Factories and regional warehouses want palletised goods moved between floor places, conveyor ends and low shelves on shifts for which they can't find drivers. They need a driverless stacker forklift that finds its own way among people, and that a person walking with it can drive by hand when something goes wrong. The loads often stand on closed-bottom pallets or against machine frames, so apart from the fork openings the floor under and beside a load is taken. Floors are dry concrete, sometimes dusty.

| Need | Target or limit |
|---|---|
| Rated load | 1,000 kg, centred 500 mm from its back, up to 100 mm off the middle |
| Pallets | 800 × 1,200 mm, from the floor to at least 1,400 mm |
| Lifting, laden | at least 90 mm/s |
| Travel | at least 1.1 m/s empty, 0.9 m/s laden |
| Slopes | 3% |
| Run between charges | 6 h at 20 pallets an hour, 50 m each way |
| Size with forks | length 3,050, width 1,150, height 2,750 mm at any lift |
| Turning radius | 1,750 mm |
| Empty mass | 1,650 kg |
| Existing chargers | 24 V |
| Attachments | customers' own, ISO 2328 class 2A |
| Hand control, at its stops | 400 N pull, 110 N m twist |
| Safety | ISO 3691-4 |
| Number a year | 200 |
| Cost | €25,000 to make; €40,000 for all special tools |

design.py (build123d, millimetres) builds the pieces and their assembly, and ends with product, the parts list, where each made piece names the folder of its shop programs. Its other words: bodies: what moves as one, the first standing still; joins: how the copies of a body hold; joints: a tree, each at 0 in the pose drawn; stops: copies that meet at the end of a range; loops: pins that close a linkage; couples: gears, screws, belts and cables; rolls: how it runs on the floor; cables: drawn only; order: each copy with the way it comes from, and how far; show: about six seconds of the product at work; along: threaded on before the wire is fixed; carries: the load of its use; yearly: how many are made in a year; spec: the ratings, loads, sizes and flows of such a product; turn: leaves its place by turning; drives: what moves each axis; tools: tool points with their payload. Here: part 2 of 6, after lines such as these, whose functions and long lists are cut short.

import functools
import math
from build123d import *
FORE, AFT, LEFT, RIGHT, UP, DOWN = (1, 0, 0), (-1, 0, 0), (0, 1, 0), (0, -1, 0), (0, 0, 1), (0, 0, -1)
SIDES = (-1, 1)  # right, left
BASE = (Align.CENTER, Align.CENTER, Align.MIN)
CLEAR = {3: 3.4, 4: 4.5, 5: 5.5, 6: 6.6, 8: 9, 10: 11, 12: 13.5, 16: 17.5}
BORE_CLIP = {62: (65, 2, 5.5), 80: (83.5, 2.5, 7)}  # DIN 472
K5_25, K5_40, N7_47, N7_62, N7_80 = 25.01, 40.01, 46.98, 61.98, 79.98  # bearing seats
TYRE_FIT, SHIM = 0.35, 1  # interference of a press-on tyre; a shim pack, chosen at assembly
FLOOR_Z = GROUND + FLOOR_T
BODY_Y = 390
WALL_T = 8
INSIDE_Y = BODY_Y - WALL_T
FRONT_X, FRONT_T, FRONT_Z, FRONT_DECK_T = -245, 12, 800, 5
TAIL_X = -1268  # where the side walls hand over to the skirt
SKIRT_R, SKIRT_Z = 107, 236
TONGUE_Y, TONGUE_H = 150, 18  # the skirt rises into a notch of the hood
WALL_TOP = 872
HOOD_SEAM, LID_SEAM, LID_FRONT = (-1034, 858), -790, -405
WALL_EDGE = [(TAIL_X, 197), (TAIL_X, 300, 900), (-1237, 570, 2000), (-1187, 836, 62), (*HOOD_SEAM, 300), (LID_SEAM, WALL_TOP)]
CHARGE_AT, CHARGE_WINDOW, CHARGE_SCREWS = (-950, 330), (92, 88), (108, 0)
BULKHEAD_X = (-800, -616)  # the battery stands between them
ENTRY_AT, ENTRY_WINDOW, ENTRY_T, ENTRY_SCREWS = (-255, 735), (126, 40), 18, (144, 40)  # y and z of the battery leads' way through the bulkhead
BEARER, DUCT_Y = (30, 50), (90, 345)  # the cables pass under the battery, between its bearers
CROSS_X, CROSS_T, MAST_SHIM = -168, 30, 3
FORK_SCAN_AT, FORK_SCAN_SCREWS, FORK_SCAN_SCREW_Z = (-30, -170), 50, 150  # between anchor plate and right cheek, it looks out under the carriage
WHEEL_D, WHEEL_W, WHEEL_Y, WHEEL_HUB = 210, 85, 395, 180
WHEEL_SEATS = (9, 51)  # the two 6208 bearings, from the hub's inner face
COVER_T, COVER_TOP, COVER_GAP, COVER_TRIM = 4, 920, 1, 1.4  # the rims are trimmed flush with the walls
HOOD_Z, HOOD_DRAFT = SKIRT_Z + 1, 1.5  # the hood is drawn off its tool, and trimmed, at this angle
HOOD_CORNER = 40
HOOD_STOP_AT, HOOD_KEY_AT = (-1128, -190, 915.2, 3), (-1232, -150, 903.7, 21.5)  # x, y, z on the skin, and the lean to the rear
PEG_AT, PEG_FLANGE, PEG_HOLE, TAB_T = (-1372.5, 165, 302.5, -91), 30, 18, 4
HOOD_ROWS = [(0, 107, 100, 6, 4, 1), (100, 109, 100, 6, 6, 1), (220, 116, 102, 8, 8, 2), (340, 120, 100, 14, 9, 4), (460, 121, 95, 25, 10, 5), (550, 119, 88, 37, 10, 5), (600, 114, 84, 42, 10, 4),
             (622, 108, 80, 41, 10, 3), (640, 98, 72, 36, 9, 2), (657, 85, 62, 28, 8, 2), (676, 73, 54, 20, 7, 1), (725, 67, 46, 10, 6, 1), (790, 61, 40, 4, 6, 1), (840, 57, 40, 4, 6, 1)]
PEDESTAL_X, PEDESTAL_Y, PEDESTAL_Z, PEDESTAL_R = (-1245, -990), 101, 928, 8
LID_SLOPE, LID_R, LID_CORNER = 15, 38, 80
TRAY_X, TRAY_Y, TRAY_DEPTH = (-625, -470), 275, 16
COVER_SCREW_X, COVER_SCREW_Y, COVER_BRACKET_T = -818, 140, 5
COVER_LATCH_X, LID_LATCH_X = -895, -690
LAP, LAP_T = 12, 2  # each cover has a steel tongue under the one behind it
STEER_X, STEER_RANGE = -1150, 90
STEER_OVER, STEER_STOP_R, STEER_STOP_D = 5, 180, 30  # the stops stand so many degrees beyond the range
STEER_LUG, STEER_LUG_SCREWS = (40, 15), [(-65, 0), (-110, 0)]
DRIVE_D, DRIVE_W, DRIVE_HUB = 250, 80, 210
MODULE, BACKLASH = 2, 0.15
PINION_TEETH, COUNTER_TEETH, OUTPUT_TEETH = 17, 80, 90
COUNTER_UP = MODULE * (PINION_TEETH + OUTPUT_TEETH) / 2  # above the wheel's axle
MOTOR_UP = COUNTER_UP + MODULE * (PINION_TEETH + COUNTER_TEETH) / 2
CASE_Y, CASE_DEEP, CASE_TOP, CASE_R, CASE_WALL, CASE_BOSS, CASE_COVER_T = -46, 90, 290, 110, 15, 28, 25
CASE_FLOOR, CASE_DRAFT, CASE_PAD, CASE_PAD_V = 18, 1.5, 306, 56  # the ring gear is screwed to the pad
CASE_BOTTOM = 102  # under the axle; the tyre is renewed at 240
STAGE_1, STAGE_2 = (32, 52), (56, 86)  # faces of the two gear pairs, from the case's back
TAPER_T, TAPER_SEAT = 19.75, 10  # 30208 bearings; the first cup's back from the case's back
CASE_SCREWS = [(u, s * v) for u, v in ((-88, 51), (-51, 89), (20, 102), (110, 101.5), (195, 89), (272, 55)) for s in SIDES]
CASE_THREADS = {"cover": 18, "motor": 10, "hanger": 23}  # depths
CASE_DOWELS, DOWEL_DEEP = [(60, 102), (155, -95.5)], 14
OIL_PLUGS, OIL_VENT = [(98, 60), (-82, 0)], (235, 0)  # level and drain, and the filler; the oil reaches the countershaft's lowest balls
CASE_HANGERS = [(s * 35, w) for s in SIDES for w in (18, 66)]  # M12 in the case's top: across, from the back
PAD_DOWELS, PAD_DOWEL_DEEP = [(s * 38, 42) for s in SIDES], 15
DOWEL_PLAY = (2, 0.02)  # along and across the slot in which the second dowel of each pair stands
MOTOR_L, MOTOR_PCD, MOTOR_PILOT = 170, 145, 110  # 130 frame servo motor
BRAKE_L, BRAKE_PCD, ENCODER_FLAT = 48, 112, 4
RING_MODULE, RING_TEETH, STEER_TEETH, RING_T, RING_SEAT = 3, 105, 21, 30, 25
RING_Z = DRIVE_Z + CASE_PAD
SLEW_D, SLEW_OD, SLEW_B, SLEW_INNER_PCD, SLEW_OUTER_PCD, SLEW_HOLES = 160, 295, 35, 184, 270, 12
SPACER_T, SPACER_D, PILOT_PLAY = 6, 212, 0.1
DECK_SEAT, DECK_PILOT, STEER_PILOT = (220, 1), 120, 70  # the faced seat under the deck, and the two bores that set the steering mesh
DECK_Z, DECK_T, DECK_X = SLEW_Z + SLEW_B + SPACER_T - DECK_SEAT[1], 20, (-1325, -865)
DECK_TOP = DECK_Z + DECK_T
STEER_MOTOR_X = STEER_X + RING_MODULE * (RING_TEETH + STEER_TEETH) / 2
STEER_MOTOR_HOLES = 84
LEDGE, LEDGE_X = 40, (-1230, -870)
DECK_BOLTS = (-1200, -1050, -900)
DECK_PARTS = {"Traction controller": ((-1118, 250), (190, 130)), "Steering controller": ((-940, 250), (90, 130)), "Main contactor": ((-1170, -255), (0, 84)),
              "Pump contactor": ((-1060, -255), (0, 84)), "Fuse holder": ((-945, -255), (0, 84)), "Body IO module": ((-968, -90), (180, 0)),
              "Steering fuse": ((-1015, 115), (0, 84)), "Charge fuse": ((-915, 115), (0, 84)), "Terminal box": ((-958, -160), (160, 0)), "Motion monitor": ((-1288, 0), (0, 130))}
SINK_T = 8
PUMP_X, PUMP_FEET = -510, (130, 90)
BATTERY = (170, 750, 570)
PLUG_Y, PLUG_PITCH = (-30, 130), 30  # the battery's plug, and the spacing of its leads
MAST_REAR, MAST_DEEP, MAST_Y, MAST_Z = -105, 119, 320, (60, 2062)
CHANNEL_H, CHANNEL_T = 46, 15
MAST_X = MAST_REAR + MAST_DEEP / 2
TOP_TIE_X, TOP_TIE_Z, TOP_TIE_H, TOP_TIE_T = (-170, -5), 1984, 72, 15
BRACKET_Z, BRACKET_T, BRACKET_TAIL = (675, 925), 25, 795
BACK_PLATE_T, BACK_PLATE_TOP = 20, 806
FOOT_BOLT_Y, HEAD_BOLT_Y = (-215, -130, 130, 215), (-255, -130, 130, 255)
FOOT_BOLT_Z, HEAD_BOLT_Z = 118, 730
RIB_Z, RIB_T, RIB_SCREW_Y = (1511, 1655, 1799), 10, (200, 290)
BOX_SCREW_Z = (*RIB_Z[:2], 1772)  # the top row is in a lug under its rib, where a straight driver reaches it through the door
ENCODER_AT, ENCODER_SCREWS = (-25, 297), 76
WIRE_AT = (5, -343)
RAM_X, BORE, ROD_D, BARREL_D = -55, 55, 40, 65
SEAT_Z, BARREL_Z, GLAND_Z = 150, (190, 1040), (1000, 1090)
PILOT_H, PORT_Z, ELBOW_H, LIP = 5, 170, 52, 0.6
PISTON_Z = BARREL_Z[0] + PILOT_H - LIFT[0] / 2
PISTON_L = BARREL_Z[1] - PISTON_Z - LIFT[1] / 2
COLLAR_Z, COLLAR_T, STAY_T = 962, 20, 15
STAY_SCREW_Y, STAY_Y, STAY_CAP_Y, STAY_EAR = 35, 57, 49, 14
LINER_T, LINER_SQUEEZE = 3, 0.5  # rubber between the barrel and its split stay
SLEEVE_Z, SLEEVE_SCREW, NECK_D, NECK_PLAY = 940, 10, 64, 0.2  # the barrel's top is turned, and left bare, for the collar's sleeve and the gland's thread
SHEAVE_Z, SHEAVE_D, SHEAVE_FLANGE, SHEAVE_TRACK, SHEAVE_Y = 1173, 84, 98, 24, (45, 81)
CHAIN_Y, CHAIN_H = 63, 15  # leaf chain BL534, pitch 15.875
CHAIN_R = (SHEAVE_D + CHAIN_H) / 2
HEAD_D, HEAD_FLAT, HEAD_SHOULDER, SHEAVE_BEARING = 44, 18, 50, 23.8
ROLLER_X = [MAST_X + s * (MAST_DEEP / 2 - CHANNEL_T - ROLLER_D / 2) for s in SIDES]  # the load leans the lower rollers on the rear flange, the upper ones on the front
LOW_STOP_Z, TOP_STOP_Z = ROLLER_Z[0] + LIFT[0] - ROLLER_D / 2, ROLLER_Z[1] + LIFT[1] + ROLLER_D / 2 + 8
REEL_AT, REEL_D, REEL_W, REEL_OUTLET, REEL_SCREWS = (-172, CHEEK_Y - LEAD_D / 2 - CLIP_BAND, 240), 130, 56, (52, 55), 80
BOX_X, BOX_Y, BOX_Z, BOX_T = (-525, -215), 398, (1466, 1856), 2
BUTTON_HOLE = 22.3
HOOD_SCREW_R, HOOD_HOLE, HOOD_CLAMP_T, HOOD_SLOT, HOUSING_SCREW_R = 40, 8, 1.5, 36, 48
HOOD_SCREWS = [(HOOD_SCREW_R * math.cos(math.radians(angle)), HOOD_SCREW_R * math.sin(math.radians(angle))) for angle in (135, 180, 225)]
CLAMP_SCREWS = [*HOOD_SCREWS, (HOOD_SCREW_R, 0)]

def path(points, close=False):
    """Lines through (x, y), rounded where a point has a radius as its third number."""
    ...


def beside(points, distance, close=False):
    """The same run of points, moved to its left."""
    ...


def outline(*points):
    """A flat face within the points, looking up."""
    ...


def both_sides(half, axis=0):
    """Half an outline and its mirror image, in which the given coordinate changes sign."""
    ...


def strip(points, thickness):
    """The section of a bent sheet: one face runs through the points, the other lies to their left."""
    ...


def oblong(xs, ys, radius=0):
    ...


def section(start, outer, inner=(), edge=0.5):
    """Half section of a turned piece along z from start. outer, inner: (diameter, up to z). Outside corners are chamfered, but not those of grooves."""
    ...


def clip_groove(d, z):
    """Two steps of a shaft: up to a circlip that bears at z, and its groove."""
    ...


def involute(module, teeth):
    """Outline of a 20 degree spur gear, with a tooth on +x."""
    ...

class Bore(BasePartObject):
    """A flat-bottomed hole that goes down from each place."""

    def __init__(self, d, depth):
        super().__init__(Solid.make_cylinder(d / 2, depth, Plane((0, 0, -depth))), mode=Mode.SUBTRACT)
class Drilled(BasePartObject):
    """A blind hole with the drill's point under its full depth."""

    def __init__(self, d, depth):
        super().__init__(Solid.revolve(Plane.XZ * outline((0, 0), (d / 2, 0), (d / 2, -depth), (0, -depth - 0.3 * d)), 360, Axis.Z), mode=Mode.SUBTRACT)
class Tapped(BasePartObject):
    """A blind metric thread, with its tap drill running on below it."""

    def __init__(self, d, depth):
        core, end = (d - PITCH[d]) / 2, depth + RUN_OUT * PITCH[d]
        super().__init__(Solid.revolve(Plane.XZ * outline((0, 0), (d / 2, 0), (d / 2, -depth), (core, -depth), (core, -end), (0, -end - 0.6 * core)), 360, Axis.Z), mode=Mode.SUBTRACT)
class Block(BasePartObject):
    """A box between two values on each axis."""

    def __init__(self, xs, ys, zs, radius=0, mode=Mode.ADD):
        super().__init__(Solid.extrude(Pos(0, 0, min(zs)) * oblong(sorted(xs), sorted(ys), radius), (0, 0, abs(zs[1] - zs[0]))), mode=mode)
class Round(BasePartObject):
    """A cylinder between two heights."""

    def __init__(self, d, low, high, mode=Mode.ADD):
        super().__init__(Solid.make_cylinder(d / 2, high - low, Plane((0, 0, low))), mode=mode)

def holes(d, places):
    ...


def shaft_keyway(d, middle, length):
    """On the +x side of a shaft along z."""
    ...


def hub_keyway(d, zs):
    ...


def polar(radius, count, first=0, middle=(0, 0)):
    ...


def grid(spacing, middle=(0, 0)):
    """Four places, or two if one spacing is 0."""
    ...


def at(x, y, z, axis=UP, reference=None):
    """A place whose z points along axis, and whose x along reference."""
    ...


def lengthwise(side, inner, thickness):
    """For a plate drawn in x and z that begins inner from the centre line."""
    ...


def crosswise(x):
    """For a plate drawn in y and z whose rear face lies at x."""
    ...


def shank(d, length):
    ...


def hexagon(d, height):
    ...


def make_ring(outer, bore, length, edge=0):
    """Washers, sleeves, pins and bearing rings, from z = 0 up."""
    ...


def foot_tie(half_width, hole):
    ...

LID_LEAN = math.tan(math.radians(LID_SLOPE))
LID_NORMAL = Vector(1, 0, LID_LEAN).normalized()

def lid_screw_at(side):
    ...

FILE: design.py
def make_load_wheel_hub():
    groove, thickness, _ = BORE_CLIP[80]
    face = WHEEL_SEATS[1] + 18
    with BuildPart() as hub:
        revolve(section(0, [(WHEEL_HUB + TYRE_FIT, WHEEL_W)], [(N7_80, WHEEL_SEATS[0] + 18), (72, WHEEL_SEATS[1]), (N7_80, face), (groove, face + thickness + 0.15), (N7_80, face + 8), (128, WHEEL_W)], 1), Axis.Z)
    return hub.part


# ---------------------------------------------------------------- covers

def arch(place, crown, radius, fall, panel, groove, inset=0):
    """A cover's section from wall to wall: a corner, a shoulder, the raised middle panel and its groove. place: x, z and the way out."""
    lean, shoulder = 12, crown - panel
    half = [(BODY_Y + COVER_TRIM, 0), (BODY_Y - lean, shoulder - fall, radius), (240, shoulder, 40), (205, crown, 40)] + ([(80, crown, 30), (55, crown - groove, 30)] if groove else [])
    points = beside(both_sides(half), inset)
    foot = points[0][0] + points[0][1] * (points[0][0] - points[1][0]) / (points[1][1] - points[0][1])
    x, z, out = place
    return Plane((x, 0, z), x_dir=LEFT, z_dir=Vector(LEFT).cross(out)), [(foot, 0), *points[1:-1], (-foot, 0)]


def top_row(x, z, fall, panel):
    return (x, z + COVER_GAP, Vector(UP)), COVER_TOP - z - COVER_GAP, 38, fall, panel, 0


def hood_row(edge, distance):
    """A section square to the wall's edge, on a smooth curve through the listed rows."""
    k = sum(row[0] <= distance for row in HOOD_ROWS[1:-1])
    before, a, b, after = (HOOD_ROWS[min(max(k + i, 0), len(HOOD_ROWS) - 1)] for i in (-1, 0, 1, 2))
    step, t = b[0] - a[0], (distance - a[0]) / (b[0] - a[0])
    shape = [p + t * t * (3 - 2 * t) * (q - p) + t * (1 - t) * step * ((1 - t) * (q - o) / (b[0] - before[0]) - t * (r - p) / (after[0] - a[0])) for o, p, q, r in zip(before, a, b, after)]
    spot, way = edge.position_at(distance, PositionMode.LENGTH), edge.tangent_at(distance, PositionMode.LENGTH)
    return (spot.X, spot.Y, Vector(-way.Y, 0, way.X)), *shape[1:]


def hood_rows():
    """The hood's sections fan round the side wall's edge, closer in its corner, and run on past both ends of the hood."""
    edge = path(beside(WALL_EDGE, COVER_GAP))
    return [hood_row(edge, distance) for distance in (*range(0, 600, 40), *range(597, 690, 15), *range(715, 850, 40))]


def hood_seat(x, y, z, lean):
    return Pos(x, y, z) * Rot(0, -lean, 0) * Rot(0, 0, 90)


def top_cover_rows():
    """They run on past the pedestal and past the lid's seam."""
    rise = (WALL_TOP - HOOD_SEAM[1]) / (LID_SEAM - HOOD_SEAM[0])
    return [top_row(HOOD_SEAM[0] - 240, HOOD_SEAM[1] - 240 * rise, 6, 10), top_row(LID_SEAM + 30, WALL_TOP + 30 * rise, 1, 1)]


def cover_loft(rows, *insets):
    """The solid under one skin, or the wall between two."""
    wires = []
    for row in rows:
        skins = [arch(*row, inset) for inset in insets]
        wires.append(skins[0][0] * path([point for k, (_, points) in enumerate(skins) for point in points[:: 1 - 2 * k]], close=True))
    return Solid.make_loft(wires, ruled=len(rows) == 2)


def pedestal(inset):
    """The raised seat of the tiller."""
    plan, foot, lean = both_sides([(PEDESTAL_X[0], 8 - PEDESTAL_Y, 85), (PEDESTAL_X[1], -PEDESTAL_Y - 4, 40)], axis=1), 880, 12
    with BuildPart() as seat:
        extrude(Pos(0, 0, foot) * outline(*beside(plan, inset / math.cos(math.radians(lean)), close=True)), PEDESTAL_Z - inset - foot, taper=lean)
        fillet(seat.faces().sort_by(Axis.Z)[-1].edges(), 12 - inset)
    return seat.part


def cover_shell(rows):
    with BuildPart() as shell:
        add(pedestal(0))
        add(cover_loft(rows, COVER_T / 2), mode=Mode.SUBTRACT)
        add(cover_loft(rows, 0, COVER_T))
        fillet(shell.edges(Select.NEW), PEDESTAL_R)
        add(pedestal(COVER_T), mode=Mode.SUBTRACT)
        fillet(shell.edges(Select.NEW), PEDESTAL_R + COVER_T)
    return shell.part


HOOD_TRIM = Pos(HOOD_SEAM[0] - COVER_GAP / 2, 0, PEDESTAL_Z) * Rot(0, HOOD_DRAFT, 0)


def hood_notch():
    return both_sides([(TONGUE_Y + 13, HOOD_Z), (TONGUE_Y + 1, HOOD_Z + TONGUE_H, 8)])


def make_hood():
    with BuildSketch(Plane.XZ) as corners:
        add(oblong((TAIL_X - HOOD_CORNER, TAIL_X + 5), (HOOD_Z - 5, HOOD_Z + HOOD_CORNER)))
        holes(2 * HOOD_CORNER, [(TAIL_X - HOOD_CORNER, HOOD_Z + HOOD_CORNER)])
    with BuildPart() as hood:
        add(cover_shell(hood_rows()))
        with Locations(HOOD_TRIM):
            Block((-500, 0), (-BODY_Y, BODY_Y), (HOOD_Z - PEDESTAL_Z - 6, 50), mode=Mode.INTERSECT)
        extrude(crosswise(-1400) * outline(*hood_notch()), 60, mode=Mode.SUBTRACT)
        extrude(corners.sketch, BODY_Y + 5, both=True, mode=Mode.SUBTRACT)
        with Locations((STEER_X, 0, PEDESTAL_Z)):
            Bore(HOOD_SLOT, 10)
            Block((0, 200), (-HOOD_SLOT / 2, HOOD_SLOT / 2), (-10, 1), mode=Mode.SUBTRACT)  # it is drawn off to the rear with its two switches, and the tiller stays
            with Locations(*HOOD_SCREWS):
                Bore(HOOD_HOLE, 10)
        with Locations(*[hood_seat(*spot) * Pos(0, 0, 2) for spot in (HOOD_STOP_AT, HOOD_KEY_AT)]):
            Bore(BUTTON_HOLE, 10)
    return hood.part


def make_hood_peg():
    """Its flange is cemented inside the hood, and its bulb pushes through a grommet on the skirt."""
    with BuildPart() as peg:
        revolve(section(0, [(PEG_FLANGE, 3), (12, 13.5), (14, 17), (10, 22)], edge=0.9), Axis.Z)
    return peg.part


def make_hood_tab():
    with BuildPart() as tab:
        with BuildSketch():
            add(oblong((-20, 20), (SKIRT_Z - 35 - PEG_AT[2], 20), 6))
            Circle(PEG_HOLE / 2, mode=Mode.SUBTRACT)
        extrude(amount=TAB_T)
    return tab.part


def make_hood_clamp():
    """It presses the hood's pedestal onto the swivel housing."""
    with BuildPart() as clamp:
        Round(108, 0, HOOD_CLAMP_T)
        Round(HOOD_SLOT, 0, HOOD_CLAMP_T, Mode.SUBTRACT)
        with Locations(*[(x, y, HOOD_CLAMP_T) for x, y in CLAMP_SCREWS]):
            Bore(CLEAR[5], HOOD_CLAMP_T)
    return clamp.part


def make_hood_insert():
    """It stays on the swivel housing and fills the hood's slot."""
    with BuildPart() as insert:
        Block((12, HOOD_SEAM[0] - COVER_GAP / 2 - STEER_X), (0.5 - HOOD_SLOT / 2, HOOD_SLOT / 2 - 0.5), (0, COVER_T))
        Round(HOOD_SLOT, 0, COVER_T, Mode.SUBTRACT)
        with Locations((HOOD_SCREW_R, 0, COVER_T)):
            Bore(HOOD_HOLE, COVER_T)
    return insert.part


def make_top_cover():
    with BuildPart() as cover:
        add(cover_shell(top_cover_rows()))
        Block((HOOD_SEAM[0] + COVER_GAP, LID_SEAM - COVER_GAP), (-BODY_Y, BODY_Y), (800, 1000), mode=Mode.INTERSECT)
        with Locations(*[(COVER_SCREW_X, s * COVER_SCREW_Y, COVER_TOP + 1) for s in SIDES]):
            Bore(CLEAR[5], 10)
        with Locations((COVER_LATCH_X, 0, COVER_TOP + 1)):
            Bore(BUTTON_HOLE, 10)
    return cover.part


def make_cover_tongue():
    with BuildPart() as tongue:
        Block((-LAP, 22), (-50, 50), (-LAP_T, 0), 5)
    return tongue.part


def lid_body(inset, below=0):
    """The battery lid as a solid, inset from its outer skin and run on below its rim and past its seam."""
    out = below * LID_LEAN - inset / LID_NORMAL.X
    with BuildPart() as lid:
        extrude(Pos(0, 0, WALL_TOP - below) * oblong((LID_SEAM - 120, LID_FRONT + out), (-BODY_Y - out, BODY_Y + out), LID_CORNER + out), COVER_TOP - inset - WALL_TOP + below, taper=LID_SLOPE)
        fillet(lid.faces().sort_by(Axis.Z)[-1].edges(), LID_R - inset)
        grow, floor = inset * math.tan(math.radians(22.5)), COVER_TOP - TRAY_DEPTH - inset
        tray = oblong((TRAY_X[0] - grow, TRAY_X[1] + grow), (-TRAY_Y - grow, TRAY_Y + grow), 50 + grow)
        extrude(Pos(0, 0, COVER_TOP - inset) * tray, -TRAY_DEPTH, taper=45, mode=Mode.SUBTRACT)
        fillet(lid.faces().filter_by(Plane.XY).filter_by_position(Axis.Z, floor - 0.1, floor + 0.1)[0].edges(), 12 + inset)
        fillet(lid.faces().sort_by(Axis.Z)[-1].inner_wires()[0].edges(), 14 - inset)
    return lid.part


def make_battery_lid():
    with BuildPart() as lid:
        add(lid_body(0))
        add(lid_body(COVER_T, 1), mode=Mode.SUBTRACT)
        Block((LID_SEAM + COVER_GAP, 0), (-500, 500), (WALL_TOP + 0.1, 1000), mode=Mode.INTERSECT)  # the rim lies on the walls' paint
        with Locations(*[lid_screw_at(s) * Pos(0, 0, 1) for s in SIDES]):
            Bore(CLEAR[5], 10)
        with Locations((LID_LATCH_X, 0, COVER_TOP)):
            Bore(BUTTON_HOLE, 10)
    return lid.part


def make_lid_stiffener():
    """An angle under the lid's rear edge, with a tongue that reaches under the top cover."""
    with BuildPart() as stiffener:
        extrude(Plane.XZ * strip([(42, -28), (42, 0, 2 * LAP_T), (-LAP, 0)], LAP_T), 345, both=True)
        for s in SIDES:
            Block((-LAP, 3), (s * 100, s * BODY_Y), (-LAP_T, 0), mode=Mode.SUBTRACT)
    return stiffener.part


def make_flush_handle(length, width, lock=False):
    """A recessed pull on a threaded stem M22."""
    with BuildPart() as handle:
        Block((-width / 2, width / 2), (-length / 2, length / 2), (0, 4), 6)
        Block((5 - width / 2, width / 2 - 5), (0.1 * length, length / 2 - 5), (1, 4), 3, Mode.SUBTRACT)
        Round(22, -16, 0)
        if lock:
            Round(16, 4, 5.5)
            Block((-1, 1), (-4.5, 4.5), (0, 5.5), mode=Mode.SUBTRACT)
    return handle.part


# ---------------------------------------------------------------- steered drive

# The gear case and all its shafts are drawn with x up and z pointing from the wheel into the case.
CASE_RIM = both_sides([(-CASE_BOTTOM, -CASE_R, CASE_R - CASE_WALL), (120, -CASE_R, 200), (CASE_TOP, -82)], axis=1)
CASE_ROOM = both_sides([(CASE_WALL - CASE_R, CASE_WALL - CASE_R, CASE_R - CASE_WALL), (120, CASE_WALL - CASE_R, 200), (CASE_TOP - 34, -72, 25)], axis=1)
CASE_LEAN = math.tan(math.radians(CASE_DRAFT))
OUTER_CUP = CASE_DEEP - 2 + TAPER_T  # back of the second taper bearing's cup
COUNTER_FLOAT, SHRINK = 0.3, 0.03  # end play of the countershaft; the output gear goes on at 180 C with 0.04 of play, before the shafts go into the case
CAGE_ROOM = (69, 2.5)  # behind the second cup's shim
WHEEL_SEAT = (CASE_Y - DRIVE_W / 2, CASE_Y + DRIVE_W / 2)
WHEEL_BORE, WHEEL_TAPER, WHEEL_DRAW = 31.5, 0.1, 0.03  # the bolt draws the hub up a cone of 1:10 until it is so much tight; the key only backs it up
CONE_END = WHEEL_SEAT[0] + (K5_40 - WHEEL_BORE - WHEEL_DRAW) / WHEEL_TAPER


def dowel_slot(d, dowels):
    """Round the second dowel, pointing at the first: it clocks the piece, and leaves the dowels' distance free."""
    (x0, y0), (x, y) = dowels
    long, wide = ((d + play) / 2 for play in DOWEL_PLAY)
    return Pos(x, y) * Rot(0, 0, math.degrees(math.atan2(y - y0, x - x0))) * oblong((-long, long), (-wide, wide), wide)


def gear_case_block(stock=0):
    """The outside of the case as cast, with stock on its rim, back and pad."""
    rim = both_sides([*CASE_RIM[:3], (CASE_TOP, -CASE_PAD_V - 6, 8), (CASE_PAD + stock + 3, -CASE_PAD_V)], axis=1)
    with BuildPart() as block:
        extrude(Pos(0, 0, CASE_DEEP + stock) * outline(*beside(rim, -stock * CASE_LEAN, close=True)), -CASE_DEEP - 2 * stock, taper=CASE_DRAFT)
    return block.part


def gear_case_room(stock=0):
    """The cored room of the gears, with the two bearing bosses on its floor."""
    high = CASE_BOSS - CASE_FLOOR + stock
    with BuildPart() as room:
        extrude(Pos(0, 0, CASE_DEEP + stock) * outline(*beside(CASE_ROOM, -stock * CASE_LEAN, close=True)), CASE_FLOOR - CASE_DEEP - stock, taper=CASE_DRAFT)
        for up, radius in ((0, 54), (COUNTER_UP, 38)):
            with Locations((up, 0, CASE_FLOOR)):
                Cone(radius, radius - 0.1 * high, high, align=BASE, mode=Mode.SUBTRACT)
        fillet(room.faces().sort_by(Axis.Z)[0].edges(), 5)
    return room.part


def make_gear_case():
    with BuildPart() as case:
        add(gear_case_block())
        add(gear_case_room(), mode=Mode.SUBTRACT)
        Block((CASE_PAD, CASE_PAD + 10), (-CASE_R, CASE_R), (0, CASE_DEEP), mode=Mode.SUBTRACT)
        Round(62, 0, CASE_BOSS, Mode.SUBTRACT)
        Round(N7_80, TAPER_SEAT, CASE_BOSS, Mode.SUBTRACT)
        with Locations((COUNTER_UP, 0, CASE_BOSS)):
            Bore(52, 15)
            Bore(42, 17)
        with Locations((MOTOR_UP, 0)):
            Round(MOTOR_PILOT, 0, 4, Mode.SUBTRACT)
            Round(50, 0, CASE_FLOOR + 1, Mode.SUBTRACT)
        with Locations(*[at(u, v, 0, DOWN) for u, v in polar(MOTOR_PCD / 2, 4, 45, (MOTOR_UP, 0))]):
            Tapped(8, CASE_THREADS["motor"])
        with Locations(*[(u, v, CASE_DEEP) for u, v in CASE_SCREWS]):
            Tapped(6, CASE_THREADS["cover"])
        with Locations(*[(u, v, CASE_DEEP) for u, v in CASE_DOWELS]):
            Drilled(6, DOWEL_DEEP)
        with Locations(*[at(CASE_PAD, v, w, FORE) for v, w in CASE_HANGERS]):
            Tapped(12, CASE_THREADS["hanger"])
        with Locations(*[at(CASE_PAD, v, w, FORE) for v, w in PAD_DOWELS]):
            Drilled(10, PAD_DOWEL_DEEP)
    return case.part


def make_gear_case_cover():
    with BuildPart() as cover:
        with BuildSketch():
            add(outline(*CASE_RIM))
            holes(CLEAR[6], CASE_SCREWS)
            holes(18, [*OIL_PLUGS, OIL_VENT])
        extrude(amount=CASE_COVER_T)
        with Locations(at(*CASE_DOWELS[0], 0, DOWN)):
            Drilled(6, DOWEL_DEEP + 1)
        extrude(dowel_slot(6, CASE_DOWELS), DOWEL_DEEP + 1, mode=Mode.SUBTRACT)
        Round(80, 0, OUTER_CUP - CASE_DEEP + SHIM, Mode.SUBTRACT)  # H7: the cup slides out by hand to change the shim, which sets the taper bearings' play
        Round(CAGE_ROOM[0], 0, OUTER_CUP - CASE_DEEP + SHIM + CAGE_ROOM[1], Mode.SUBTRACT)
        with Locations((COUNTER_UP, 0)):
            Round(52, 0, 15 + COUNTER_FLOAT, Mode.SUBTRACT)
            Round(42, 0, 17, Mode.SUBTRACT)
    return cover.part


def make_taper_bearing():
    """30208: the cone with its rollers, and the cup, whose back lies on z = 0."""
    with BuildPart() as cone:
        revolve(Plane.XZ * outline((20, 1.75), (31.8, 1.75), (35.8, 18), (29, 18), (29, TAPER_T), (21, TAPER_T), (20, TAPER_T - 1)), Axis.Z)
    with BuildPart() as cup:
        revolve(Plane.XZ * outline((31.45, 0), (39, 0), (40, 1), (40, 16), (35.39, 16)), Axis.Z)
    return cone.part, cup.part


OUTPUT_KEY, WHEEL_KEY, COUNTER_KEY, MOTOR_KEY, BRAKE_KEY = (72, 28), (CASE_Y, 50), (40, 20), (42, 16), (-MOTOR_L - 11, 18)  # middle and length


def wheel_cone(z):
    """Radius and height of a point on the output shaft's cone."""
    return (K5_40 - (CONE_END - z) * WHEEL_TAPER) / 2, z


def make_output_shaft():
    end = WHEEL_SEAT[0] + 2
    with BuildPart() as shaft:
        revolve(section(end, [(K5_40, TAPER_SEAT + TAPER_T), (48, STAGE_2[0]), (K5_40, OUTER_CUP - 1.75)]), Axis.Z)
        revolve(Plane.XZ * outline((wheel_cone(end)[0] - 1, end), wheel_cone(end + 1), wheel_cone(CONE_END), (25, CONE_END), (25, end)), Axis.Z, mode=Mode.SUBTRACT)
        with Locations(at(0, 0, end, DOWN)):
            Tapped(16, 32)
        shaft_keyway(35, *WHEEL_KEY)
        shaft_keyway(40, *OUTPUT_KEY)
    return shaft.part


def spur_gear(module, teeth, face, hub, hub_d, bore):
    with BuildPart() as gear:
        extrude(Pos(0, 0, face[0]) * involute(module, teeth), face[1] - face[0])
        if hub != face:
            Round(hub_d, *hub)
        Round(bore, *hub, Mode.SUBTRACT)
        for z, way in zip(hub, (UP, DOWN)):
            with Locations(at(0, 0, z, way)):
                Cone(bore / 2 + 0.6, bore / 2, 0.6, align=BASE, mode=Mode.SUBTRACT)
        hub_keyway(round(bore), hub)
    return gear.part


def make_output_gear():
    return spur_gear(MODULE, OUTPUT_TEETH, STAGE_2, (STAGE_2[0], CASE_DEEP - 2), 56, K5_40 - SHRINK)


def make_counter_gear():
    """Its collar bears on the 6205's inner ring, and the keyway cuts clean through it."""
    return spur_gear(MODULE, COUNTER_TEETH, STAGE_1, (CASE_BOSS, STAGE_1[1]), 31, 25)


def make_motor_pinion():
    return spur_gear(MODULE, PINION_TEETH, STAGE_1, STAGE_1, 0, 14)


def make_countershaft():
    with BuildPart() as shaft:
        revolve(section(CASE_BOSS - 15, [(K5_25, STAGE_1[1]), (28.5, CASE_DEEP), (K5_25, CASE_DEEP + 15)]), Axis.Z)
        extrude(Pos(0, 0, STAGE_2[0] - 1) * involute(MODULE, PINION_TEETH), STAGE_2[1] - STAGE_2[0] + 2)
        shaft_keyway(25, *COUNTER_KEY)
    return shaft.part


def make_drive_wheel_hub():
    with BuildPart() as hub:
        revolve(section(0, [(DRIVE_HUB + TYRE_FIT, DRIVE_W)]), Axis.Z)
        Cone(WHEEL_BORE / 2, (WHEEL_BORE + WHEEL_TAPER * DRIVE_W) / 2, DRIVE_W, align=BASE, mode=Mode.SUBTRACT)
        hub_keyway(35, (0, DRIVE_W))
        with Locations(*[(x, y, DRIVE_W) for x, y in polar(62, 6, 30)]):
            Bore(40, DRIVE_W)
    return hub.part


def make_traction_motor():
    """Case with its windings, and the rotor on its shaft; the flange's face is z = 0, the lead leaves upward."""
    tail = -MOTOR_L
    with BuildPart() as case:
        Block((-65, 65), (-65, 65), (-12, 0), 8)
        Round(MOTOR_PILOT - 0.04, 0, 3.5)
        Round(124, tail, -12)
        with Locations(*[(0, 0, z) for z in range(tail + 30, -30, 12)]):
            Round(130, 0, 5)  # cooling ribs
        Round(130, tail, tail + 14)
        with Locations(at(55, 0, CASE_Y, FORE)):
            Round(30, 0, 25)
        Round(71, tail + 25, -25, Mode.SUBTRACT)
        Round(20.1, tail, 4, Mode.SUBTRACT)
        with Locations(*polar(MOTOR_PCD / 2, 4, 45)):
            Bore(CLEAR[8], 12)
            Round(15, tail, -12, Mode.SUBTRACT)
        with Locations(*[at(x, y, tail, DOWN) for x, y in polar(BRAKE_PCD / 2, 3)]):
            Bore(6, 14)
    with BuildPart() as rotor:
        revolve(section(tail - BRAKE_L - 16, [(10, tail - 25), (19, tail), (20, tail + 25.1), (70, -25.1), (20, STAGE_1[0]), *clip_groove(14, STAGE_1[1]), (14, STAGE_1[1] + 4)]), Axis.Z)
        shaft_keyway(14, *MOTOR_KEY)
        shaft_keyway(19, *BRAKE_KEY)
        Block((ENCODER_FLAT, 6), (-6, 6), (tail - BRAKE_L - 16, tail - BRAKE_L - 4), mode=Mode.SUBTRACT)
    return case.part, rotor.part


def make_brake():
    """Coil body with the armature plate, and the friction disc with its hub; the motor's end shield is z = 0."""
    with BuildPart() as body:
        revolve(section(9, [(126, 16), (122, 17), (128, BRAKE_L)], [(36, BRAKE_L)]), Axis.Z)
        with Locations(*polar(BRAKE_PCD / 2, 3)):
            Round(10, 0, 9)
            Round(6.4, 0, BRAKE_L, Mode.SUBTRACT)
        with Locations(*[(x, y, BRAKE_L) for x, y in grid((0, 56))]):
            Bore(4, 10)
    with BuildPart() as disc:
        revolve(section(0.05, [(98, 8.95), (34, 20)], [(19, 20)], 0), Axis.Z)
        hub_keyway(19, (0, 20))
    return body.part, disc.part


def make_motor_encoder():
    with BuildPart() as reader:
        Round(44, 0, 22)
        Block((-8, 8), (-34, 34), (0, 3), 4)
        Round(32, 0, 18, Mode.SUBTRACT)
        with Locations(*[(x, y, 3) for x, y in grid((0, 56))]):
            Bore(CLEAR[4], 3)
    with BuildPart() as ring:
        add(make_ring(31, 10.04, 10))
        Block((ENCODER_FLAT + 0.02, 6), (-6, 6), (0, 10))  # the flat can't slip on the shaft
    return reader.part, ring.part


RING_HANGERS, RING_DOWELS = ([(-v, CASE_Y - w) for v, w in spots] for spots in (CASE_HANGERS, PAD_DOWELS))
STEER_STOP_ANGLE = 180 - STEER_RANGE - STEER_OVER - math.degrees(math.asin((STEER_LUG[0] + STEER_STOP_D) / 2 / STEER_STOP_R))


def make_ring_gear():
    pilot = (SLEW_OD + PILOT_PLAY) / 2
    with BuildPart() as ring:
        extrude(involute(RING_MODULE, RING_TEETH), RING_T)
        revolve(Plane.XZ * outline((0, RING_SEAT), (pilot, RING_SEAT), (pilot, RING_T - 1), (pilot + 1, RING_T), (0, RING_T)), Axis.Z, mode=Mode.SUBTRACT)  # centres it on the slewing bearing
        with Locations((0, 0, RING_SEAT)):
            Bore(240, 2)  # clears the slewing bearing's fixed ring
            Bore(90, RING_SEAT)
            with Locations(*polar(SLEW_OUTER_PCD / 2, SLEW_HOLES, 15), *STEER_LUG_SCREWS, RING_DOWELS[0]):
                Bore(10, RING_SEAT)
            with Locations(*RING_HANGERS):
                Bore(CLEAR[12], RING_SEAT)
                Bore(20, 14)
        extrude(dowel_slot(10, RING_DOWELS), RING_SEAT, mode=Mode.SUBTRACT)
    return ring.part


def make_steering_lug():
    wide, thick = STEER_LUG
    with BuildPart() as lug:
        with BuildSketch():
            add(oblong((-STEER_STOP_R - 12, -47), (-wide / 2, wide / 2), 5))
            holes(CLEAR[10], STEER_LUG_SCREWS)
        extrude(amount=thick)
    return lug.part


def make_steering_stop():
    return make_ring(STEER_STOP_D, 0, DECK_Z - RING_Z + STEER_LUG[1] - 3)


def make_slewing_bearing():
    """Outer and inner ring; the crossed rollers are drawn as a ridge on the inner one."""
    track, middle = 113.75, SLEW_B / 2
    with BuildPart() as outer:
        revolve(Plane.XZ * outline((track + 0.25, 0), (SLEW_OD / 2, 0), (SLEW_OD / 2, SLEW_B), (track + 0.25, SLEW_B), (track + 0.25, middle + 9.9), (track + 10.15, middle), (track + 0.25, middle - 9.9)), Axis.Z)
        with Locations(*[(x, y, SLEW_B) for x, y in polar(SLEW_OUTER_PCD / 2, SLEW_HOLES, 15)]):
            Bore(CLEAR[10], SLEW_B)
            Bore(17.5, 10.8)
    with BuildPart() as inner:
        revolve(Plane.XZ * outline((SLEW_D / 2, 0), (track - 0.25, 0), (track - 0.25, middle - 10.3), (track + 10.05, middle), (track - 0.25, middle + 10.3), (track - 0.25, SLEW_B), (SLEW_D / 2, SLEW_B)), Axis.Z)
        with Locations(*polar(SLEW_INNER_PCD / 2, SLEW_HOLES, 15)):
            Round(10, 0, SLEW_B, Mode.SUBTRACT)
    return outer.part, inner.part


def make_slewing_spacer():
    """One spigot centres it in the slewing bearing, the other in the deck."""
    with BuildPart() as spacer:
        revolve(section(-8, [(SLEW_D - PILOT_PLAY, 0), (SPACER_D, SPACER_T), (DECK_PILOT - PILOT_PLAY, SPACER_T + 12)], [(104, SPACER_T + 12)], 1), Axis.Z)
        with Locations(*[(x, y, SPACER_T) for x, y in polar(SLEW_INNER_PCD / 2, SLEW_HOLES, 15)]):
            Bore(CLEAR[10], SPACER_T)
    return spacer.part


def deck_screws(*names):
    return [spot for name in names for spot in grid(*DECK_PARTS[name][::-1])]


CONTROLLERS, SWITCHGEAR = list(DECK_PARTS)[:2], list(DECK_PARTS)[2:]
LEDGE_Y = INSIDE_Y - LEDGE / 2


def make_drive_deck():
    with BuildPart() as deck:
        with BuildSketch():
            add(outline(*both_sides([(DECK_X[1], INSIDE_Y - 3, 5), (LEDGE_X[0], INSIDE_Y - 3, 20), (DECK_X[0], 170, 40)], axis=1)))
            holes(DECK_PILOT, [(STEER_X, 0)])
            holes(STEER_PILOT, [(STEER_MOTOR_X, 0)])
            holes(CLEAR[10], polar(SLEW_INNER_PCD / 2, SLEW_HOLES, 15, (STEER_X, 0)))
            holes(CLEAR[12], [(x, s * LEDGE_Y) for x in DECK_BOLTS for s in SIDES])
            holes(8, grid((STEER_MOTOR_HOLES, STEER_MOTOR_HOLES), (STEER_MOTOR_X, 0)))
            holes(6, deck_screws(*DECK_PARTS))
        extrude(amount=DECK_T)
        with Locations(at(STEER_X, 0, 0, DOWN)):
            Bore(*DECK_SEAT)
    return deck.part


STEER_FACE = (RING_Z - 2 - DECK_TOP, RING_Z + RING_T + 3 - DECK_TOP)  # the pinion's two faces, from the motor's flange
STEER_KEY = (sum(STEER_FACE) / 2 + 0.5, 28)

def make_steering_motor():
    """Reducer, motor and encoder in line above the flange, and the output shaft."""
    with BuildPart() as case:
        Block((-53, 53), (-53, 53), (0, 12), 10)
        revolve(section(-12, [(STEER_PILOT - PILOT_PLAY, 1)], edge=1), Axis.Z)
        Round(90, 12, 105)
        Block((-32, 32), (-32, 32), (105, 215), 8)
        Round(56, 215, 245)
        Block((-12, 12), (32, 48), (170, 200), 3)
        Round(28.1, -12, 60, Mode.SUBTRACT)
        Round(60.2, 20, 60, Mode.SUBTRACT)
        with Locations(*grid((STEER_MOTOR_HOLES, STEER_MOTOR_HOLES))):
            Round(CLEAR[8], 0, 12, Mode.SUBTRACT)
    with BuildPart() as shaft:
        revolve(section(STEER_FACE[0] + 1, [(22, STEER_FACE[1]), (28, 20.1), (60, 59.9)]), Axis.Z)
        with Locations(at(0, 0, STEER_FACE[0] + 1, DOWN)):
            Bore(8, 20)
        shaft_keyway(22, *STEER_KEY)
    return case.part, shaft.part


def make_steering_pinion():
    return spur_gear(RING_MODULE, STEER_TEETH, STEER_FACE, STEER_FACE, 0, 22)


# ---------------------------------------------------------------- power parts

def make_controller_plate():
    with BuildPart() as plate:
        with BuildSketch():
            add(oblong((-1232, -875), (170, 332), 8))
            holes(CLEAR[6], deck_screws(*CONTROLLERS))
        extrude(amount=SINK_T)
    return plate.part


def two_rows(pitch, *names):
    """A socket for each name."""
    return {name: (pitch * (k // 2 - (len(names) - 1) // 2 / 2), 14 * SIDES[k % 2]) for k, name in enumerate(names)}


def footed_case(spacing, screw, size, studs=()):
    """A closed unit on a 5 mm foot with its screw holes; studs are its terminals."""
    half = [max(s + 3 * screw, w) / 2 for s, w in zip(spacing, size)]
    with BuildPart() as case:
        Block((-half[0], half[0]), (-half[1], half[1]), (0, 5), 4)
        Block((-size[0] / 2, size[0] / 2), (-size[1] / 2, size[1] / 2), (5, size[2]), 3)
        chamfer(case.faces().sort_by(Axis.Z)[-1].edges(), 2)
        if studs:
            with Locations(*studs):
                Round(16, size[2], size[2] + 10)
        with Locations(*grid(spacing)):
            Round(CLEAR[screw], 0, 5, Mode.SUBTRACT)
    return case.part


DECK_CASES = {"Traction controller": ((170, 146, 70), {"plus": (-60, -45), "minus": (-60, 45), "encoder": (0, -45), "brake": (25, -45), "motor": (60, -45), "CAN in": (60, 15), "CAN out": (60, 45), "safe off": (25, 15)}),
              "Steering controller": ((72, 146, 48), {"plus": (0, -45), "motor": (0, 0), "minus": (0, 45), "CAN": (-22, 22), "safe off": (-22, -22)}),
              **dict.fromkeys(("Main contactor", "Pump contactor"), ((70, 62, 85), {"rear": (-20, 0), "front": (20, 0)})),
              "Fuse holder": ((90, 50, 35), {"rear": (-30, 0), "control": (0, 10), "front": (30, 0)}),
              **dict.fromkeys(("Steering fuse", "Charge fuse"), ((90, 50, 35), {"rear": (-30, 0), "front": (30, 0)})),
              "Body IO module": ((160, 56, 32), two_rows(19, "right scanner", "left scanner", "pump contactor", "tiller head", "zone switch", "tiller angle", "supply", "bus", "edge", "charger", "valve", "pressure", "height", "pallet",
                                                        "fork scanner")),
              "Motion monitor": ((56, 110, 32), {"bus": (0, -42), "steering encoder": (0, -14), "wheel encoder": (0, 14), "encoder out": (0, 42)}),
              "Terminal box": ((140, 56, 45), two_rows(22, "main contactor", "traction off", "hood stop", "steering off", "key", "drives", "feed", "0 V", "module supply", "module bus", "loom", "monitor"))}


def make_deck_part(name):
    size, studs = DECK_CASES[name]
    return footed_case(DECK_PARTS[name][1], 6, size, studs.values())


def deck_place(name):
    return Pos(*DECK_PARTS[name][0], DECK_TOP + SINK_T * (name in CONTROLLERS))


BATTERY_X, BATTERY_Z = BULKHEAD_X[0] + WALL_T + BATTERY[0] / 2, FLOOR_Z + BEARER[1]


def make_battery():
    """Twelve cells in a steel tray with a lifting eye at each end, the fuse on the plus pole, and the plug on a bridge."""
    long, wide, high = BATTERY
    with BuildPart() as battery:
        Block((-long / 2, long / 2), (-wide / 2, wide / 2), (0, high), 6)
        Block((4 - long / 2, long / 2 - 4), (4 - wide / 2, wide / 2 - 4), (high - 20, high), 3, Mode.SUBTRACT)
        with Locations(*[(0, (k - 5.5) * (wide - 8) / 12) for k in range(12)]):
            Round(30, high - 20, high - 2)
        with Locations(*[(55 * (-1) ** k, (k - 5) * (wide - 8) / 12) for k in range(11)]):
            Block((-10, 10), (-42, 42), (high - 20, high - 6), 9)
        Block((-75, -30), (-362, -312), (high - 20, high + 8), 4)
        Block((-long / 2, long / 2), (PLUG_Y[1] - 90, PLUG_Y[1] - 10), (high, high + 16))
        Block((-48, 48), PLUG_Y, (high + 16, ENTRY_AT[1] - BATTERY_Z + 22), 6)
        for s in SIDES:
            extrude(lengthwise(s, wide / 2 - 4, 4) * outline(*both_sides([(55, high), (22, high + 60, 20)])), 4)
        with Locations(at(0, wide / 2, high + 28, LEFT)):
            Bore(30, wide)
    return battery.part


PUMP_Z = 105  # axis above the foot


def make_power_unit():
    """Valve block with pump and valves, motor, and tank, lying across the truck."""
    with BuildPart() as block:
        Block((-80, 80), (-60, 60), (0, 8), 6)
        Block((-55, 55), (-35, 35), (8, PUMP_Z + 65), 4)
        with Locations((-25, 0), (25, 0)):
            Round(36, PUMP_Z + 65, PUMP_Z + 125)  # lowering valve and relief valve
        with Locations(at(55, 0, PUMP_Z, FORE)):
            Round(24, 0, 22)  # pressure port G3/8
        with Locations(*grid(PUMP_FEET)):
            Round(CLEAR[8], 0, 8, Mode.SUBTRACT)
        with Locations(*[at(0, s * 35, PUMP_Z, (0, s, 0)) for s in SIDES]):
            Bore(80, 10)
    with BuildPart() as motor:
        revolve(section(25, [(80, 35), (100, 55), (114, 235), (104, 265)], edge=2), Axis.Z)
        with Locations(*[at(x, 50, 215, LEFT) for x in (-20, 20)]):
            Round(14, 0, 24)
    with BuildPart() as tank:
        revolve(Plane.XZ * outline((0, 25), (40, 25), (40, 35), (50, 35), (50, 68), (85, 75, 12), (85, 330, 25), (0, 330)), Axis.Z)
        with Locations(at(0, -80, 270, RIGHT)):
            Round(42, 0, 30)  # filler with breather
    return block.part, motor.part, tank.part


def make_charging_socket():
    """Its flange lies inside the wall; z points out through the window. Both poles and both pilot contacts lie deep in insulating sleeves."""
    wide, high = CHARGE_WINDOW
    with BuildPart() as socket_:
        Block((-wide / 2 - 13, wide / 2 + 13), (-high / 2 - 4, high / 2 + 4), (-8, 0), 6)
        Block((-40, 40), (-36, 36), (-48, -8), 6)
        Block((-32, 32), (-26, 26), (-36, 0), 5, Mode.SUBTRACT)
        for sleeve, bore, spacing in ((16, 6, (28, 0)), (7, 2.3, (0, 30))):
            with Locations(*grid(spacing)):
                Round(sleeve, -36, -4)
                Round(bore, -34, -4, Mode.SUBTRACT)
        with Locations(*grid(CHARGE_SCREWS)):
            Bore(4, 8)
    return socket_.part


# ---------------------------------------------------------------- mast

def upright(encoder):
    """The web's back lies on y = 0, the flanges point to +y."""
    with BuildPart() as channel:
        Block((-MAST_DEEP / 2, MAST_DEEP / 2), (0, CHANNEL_H), MAST_Z)
        Block((CHANNEL_T - MAST_DEEP / 2, MAST_DEEP / 2 - CHANNEL_T), (CHANNEL_T, CHANNEL_H), MAST_Z, mode=Mode.SUBTRACT)
        with Locations(at((1 if encoder else -1) * (ROLLER_X[1] - MAST_X), CHANNEL_T, TOP_STOP_Z, LEFT)):
            Bore(10, CHANNEL_T)
        if encoder:
            with Locations(*[at(x - MAST_X, 0, z, RIGHT) for x, z in grid((0, ENCODER_SCREWS), ENCODER_AT)]):
                Tapped(5, 9)
    return channel.part


def make_right_upright():
    return upright(encoder=True)


def make_left_upright():
    return upright(encoder=False)


def make_carriage_stop():
    with BuildPart() as stop:
        Block((-30, 30), (0, 25), (MAST_Z[0], LOW_STOP_Z))
    return stop.part


def make_top_tie():
    half = MAST_Y + TOP_TIE_T
    with BuildPart() as tie:
        extrude(strip(both_sides([(TOP_TIE_X[1], half), (TOP_TIE_X[0], half, 35 + TOP_TIE_T)], axis=1), TOP_TIE_T), TOP_TIE_H)
    return tie.part


def make_lower_tie():
    with BuildPart() as tie:
        add(foot_tie(MAST_Y, CLEAR[16]))
        with Locations(*[(FORK_SCAN_AT[1] + s * FORK_SCAN_SCREWS / 2, FORK_SCAN_SCREW_Z, CROSS_T) for s in SIDES]):
            Tapped(6, 14)
    return tie.part


def make_mast_bracket():
    low, high = BRACKET_Z
    with BuildPart() as bracket:
        with BuildSketch():
            add(outline((FRONT_X, low), (-12, low, 15), (-12, high, 25), (-112, high, 35), (-168, BRACKET_TAIL, 45), (FRONT_X, BRACKET_TAIL)))
            with Locations((-64, 806)):
                SlotOverall(145, 36, rotation=90, mode=Mode.SUBTRACT)
        extrude(amount=BRACKET_T)
    return bracket.part


def make_mast_back_plate():
    with BuildPart() as plate:
        with BuildSketch():
            add(oblong((-MAST_Y, MAST_Y), (BRACKET_Z[0] + 10, BACK_PLATE_TOP)))
            holes(CLEAR[12], [(y, HEAD_BOLT_Z) for y in HEAD_BOLT_Y])
        extrude(amount=BACK_PLATE_T)
        with Locations(*[at(s * STAY_SCREW_Y, BACK_PLATE_TOP, BACK_PLATE_T / 2, LEFT) for s in SIDES]):
            Tapped(10, 18)
    return plate.part


SEAT_W = 80


def make_cylinder_seat():
    with BuildPart() as seat:
        extrude(outline((MAST_REAR, 78), (-80, 78, 15), (RAM_X + 38, 118, 15), (RAM_X + 38, SEAT_Z), (MAST_REAR, SEAT_Z)), SEAT_W)
        with Locations(at(RAM_X, SEAT_Z, SEAT_W / 2, LEFT)):
            Drilled(20, 18)
    return seat.part


def make_box_rib():
    front = BOX_X[1]
    with BuildPart() as rib:
        extrude(outline((front, 165), (MAST_REAR, MAST_Y - CHANNEL_H), (MAST_REAR, MAST_Y), (front, 375)), RIB_T)
        with Locations(*[at(front, y, RIB_T / 2, AFT) for y in RIB_SCREW_Y]):
            Tapped(6, 16)
    return rib.part


def make_rib_lug():
    """Drawn in y and z about the middle of its two screws."""
    spacing = RIB_SCREW_Y[1] - RIB_SCREW_Y[0]
    with BuildPart() as lug:
        with BuildSketch():
            add(oblong((-spacing / 2 - 15, spacing / 2 + 15), (-13, RIB_Z[2] - RIB_T / 2 - BOX_SCREW_Z[2])))
            holes(6, grid((spacing, 0)))
        extrude(amount=12)
    return lug.part


def make_cable_reel():
    """Drawn about its axis, with x and y the truck's x and z; its foot lies on the front wall, and the lead leaves upward between rollers."""
    foot = FRONT_X - REEL_AT[0]
    with BuildPart() as reel:
        revolve(section(-REEL_W / 2, [(REEL_D, REEL_W / 2)], edge=4), Axis.Z)
        Block((foot, foot + 5), (-25, 25), (-REEL_SCREWS / 2 - 10, REEL_SCREWS / 2 + 10))
        Block((foot, 0), (-25, 25), (-20, 20))
        Block((REEL_OUTLET[0] - 12, REEL_OUTLET[0] + 12), (0, REEL_OUTLET[1]), (-14, 14), 4)
        with Locations(*[at(foot + 5, 0, s * REEL_SCREWS / 2, FORE) for s in SIDES]):
            Bore(CLEAR[6], 5)
    return reel.part


def make_height_encoder():
    """Drum housing with the wire's outlet, and the encoder on its side; x and y are the truck's x and z."""
    outlet = WIRE_AT[0] - ENCODER_AT[0]
    with BuildPart() as housing:
        extrude(outline((-38, -47, 6), (38, -47, 6), (38, 85), (22, 85), (12, 47), (-38, 47, 6)), 34)
        with Locations(*[(x, y, 34) for x, y in grid((0, ENCODER_SCREWS))]):
            Bore(CLEAR[5], 34)
            Bore(10, 12)
        with Locations(at(outlet, 85, -WIRE_AT[1] - MAST_Y, LEFT)):
            Bore(3, 20)
        Round(36, 24, 34, Mode.SUBTRACT)
    with BuildPart() as encoder:
        revolve(section(24, [(36, 34), (56, 42), (42, 80)], edge=1.5), Axis.Z)
        with Locations(at(0, 15, 66, LEFT)):
            Round(12, 0, 17)
    return housing.part, encoder.part


# ---------------------------------------------------------------- lift cylinder and chain wheels

def make_cylinder_base():
    """Drawn from the seat up."""
    top = BARREL_Z[0] - SEAT_Z
    with BuildPart() as base:
        revolve(section(-15, [(19.8, 0), (BARREL_D + 7, top), (BORE - 0.1, top + PILOT_H)], edge=1), Axis.Z)
        with Locations((0, 0, top + PILOT_H)):
            Drilled(8, top + PILOT_H - PORT_Z + SEAT_Z + 5)
            Bore(42, 1.5)  # lets the oil under the piston when it is home
        with Locations(at(0, BARREL_D / 2 + 3.5, PORT_Z - SEAT_Z, LEFT)):
            Bore(24, 3)
            Tapped(18, 17)  # ISO 9974 port M18 x 1.5
            Drilled(8, BARREL_D / 2 + 3.5)
    return base.part


NECK_Z = SLEEVE_Z - 3 - BARREL_Z[0]


def make_cylinder_barrel():
    """Honed tube with a turned neck, and M64 x 1.5 at its top for the gland. Nothing is welded to it within the stroke."""
    length = BARREL_Z[1] - BARREL_Z[0]
    with BuildPart() as barrel:
        revolve(Plane.XZ * outline((BORE / 2, 0), (BARREL_D / 2, 0), (BARREL_D / 2, NECK_Z - 2), (NECK_D / 2, NECK_Z), (NECK_D / 2, length - 1.2), (NECK_D / 2 - 1.2, length),
                                   (BORE / 2 + 1.2, length), (BORE / 2, length - 4)), Axis.Z)
    return barrel.part


GLAND_D, GLAND_VENT, GLAND_BUSH, GLAND_WIPER = 73, 46, 51, 83  # vent, bush and wiper from the gland's lower end


def make_cylinder_gland():
    thread, length = BARREL_Z[1] - GLAND_Z[0], GLAND_Z[1] - GLAND_Z[0]
    with BuildPart() as gland:
        revolve(section(0, [(GLAND_D, length)], [(NECK_D, thread - 5), (NECK_D + 0.5, thread), (ROD_D + 2, GLAND_BUSH), (ROD_D + 4, GLAND_WIPER), (ROD_D + 10, length)], 1), Axis.Z)
        with Locations(*[at(0, s * GLAND_D / 2, thread + 14, (0, s, 0)) for s in SIDES]):
            Drilled(6, 6)  # for the hook spanner
        with Locations(at(-GLAND_D / 2, 0, GLAND_VENT, AFT)):
            Bore(5, GLAND_D / 2)  # vents the room above the piston
    return gland.part


def make_breather():
    with BuildPart() as breather:
        hexagon(5, 4)
        shank(5, 5)
        Round(2.5, -5, 4, Mode.SUBTRACT)
    return breather.part


PISTON_SEAL, PISTON_D, PISTON_THREAD = 10, BORE - 0.4, 36
GUIDE_Z, GUIDE_W, GUIDE_D = 24, 15, BORE - 3  # groove of the guide ring


def make_piston():
    with BuildPart() as piston:
        revolve(section(0, [(PISTON_D, PISTON_SEAL), (BORE - 10, PISTON_SEAL + 8), (PISTON_D, PISTON_L)], edge=1), Axis.Z)
        revolve(Plane.XZ * oblong((GUIDE_D / 2, BORE / 2), (GUIDE_Z, GUIDE_Z + GUIDE_W + 0.2)), Axis.Z, mode=Mode.SUBTRACT)
        with Locations((0, 0, PISTON_L)):
            Tapped(24, PISTON_THREAD)
    return piston.part


def make_guide_ring():
    with BuildPart() as ring:
        revolve(Plane.XZ * oblong((GUIDE_D / 2, BORE / 2 - 0.03), (0, GUIDE_W)), Axis.Z, 355)
    return ring.part


ROD_L = SHEAVE_Z - HEAD_FLAT - PISTON_Z - PISTON_L
ROD_THREAD = 31
ROD_PLAY, CHROME_T = 0.04, 0.02  # with its chrome the rod is 40 f7, as the ISO 3547 bush and the wiper ask
ROD_GROUND = ROD_D - ROD_PLAY - 2 * CHROME_T


def make_piston_rod():
    with BuildPart() as rod:
        revolve(section(-ROD_THREAD, [(24, -7), (19.5, 0), (ROD_GROUND, ROD_L), (19.9, ROD_L + 10)], edge=1), Axis.Z)
        with Locations((0, 0, ROD_L + 10)):
            Tapped(10, 24)
    return rod.part


def make_collar_sleeve():
    """The anchor collar is welded to it. The chains pull it up against the gland, and its length takes their moment."""
    with BuildPart() as sleeve:
        add(make_ring(GLAND_D, NECK_D + NECK_PLAY, GLAND_Z[0] - SLEEVE_Z))
        with Locations(at(0, GLAND_D / 2, SLEEVE_SCREW, LEFT)):
            Bore(6, GLAND_D / 2)
    return sleeve.part


def make_anchor_collar():
    with BuildPart() as collar:
        with BuildSketch():
            add(outline(*both_sides([(47, 47, 47), (-25, 47, 8), (-25, CHAIN_Y + 24, 20), (-CHAIN_R - 26, CHAIN_Y + 24, 24)], axis=1)))
            Circle(GLAND_D / 2 + 0.2, mode=Mode.SUBTRACT)
            holes(CLEAR[16], [(-CHAIN_R, s * CHAIN_Y) for s in SIDES])
        extrude(amount=COLLAR_T)
    return collar.part


STAY_BORE = BARREL_D + 2 * (LINER_T - LINER_SQUEEZE)


def make_cylinder_stay():
    """An open saddle, into which the barrel is laid from the front."""
    rear = FRONT_X - RAM_X
    with BuildPart() as stay:
        with BuildSketch():
            add(outline(*both_sides([(0, STAY_Y), (-35, STAY_Y, 10), (-60, 42, 30), (rear + 60, 42, 30), (rear + 35, STAY_Y, 10), (rear - 12, STAY_Y, 5)], axis=1)))
            Circle(STAY_BORE / 2, mode=Mode.SUBTRACT)
            holes(CLEAR[10], [(rear + BACK_PLATE_T / 2, s * STAY_SCREW_Y) for s in SIDES])
        extrude(amount=STAY_T)
        with Locations(*[at(0, s * STAY_CAP_Y, STAY_T / 2, FORE) for s in SIDES]):
            Tapped(6, 18)
    return stay.part


def make_stay_cap():
    """Its ears close on the saddle when the liner is squeezed, so that it can't pinch the honed bore."""
    with BuildPart() as cap:
        with BuildSketch():
            Circle(STAY_BORE / 2 + 10)
            add(oblong((0, STAY_Y), (-STAY_Y, STAY_Y)), mode=Mode.INTERSECT)
            add(oblong((0, STAY_EAR), (-STAY_Y, STAY_Y)))
            Circle(STAY_BORE / 2, mode=Mode.SUBTRACT)
        extrude(amount=STAY_T)
        with Locations(*[at(STAY_EAR, s * STAY_CAP_Y, STAY_T / 2, FORE) for s in SIDES]):
            Bore(CLEAR[6], STAY_EAR)
    return cap.part


def make_stay_liner():
    """A strip stuck round the barrel, as thick as it stands free."""
    with BuildPart() as liner:
        revolve(Rot(0, 0, 92) * (Plane.XZ * oblong((BARREL_D / 2, BARREL_D / 2 + LINER_T), (0, STAY_T))), Axis.Z, 356)
    return liner.part


HEAD_FLAT_L = 64
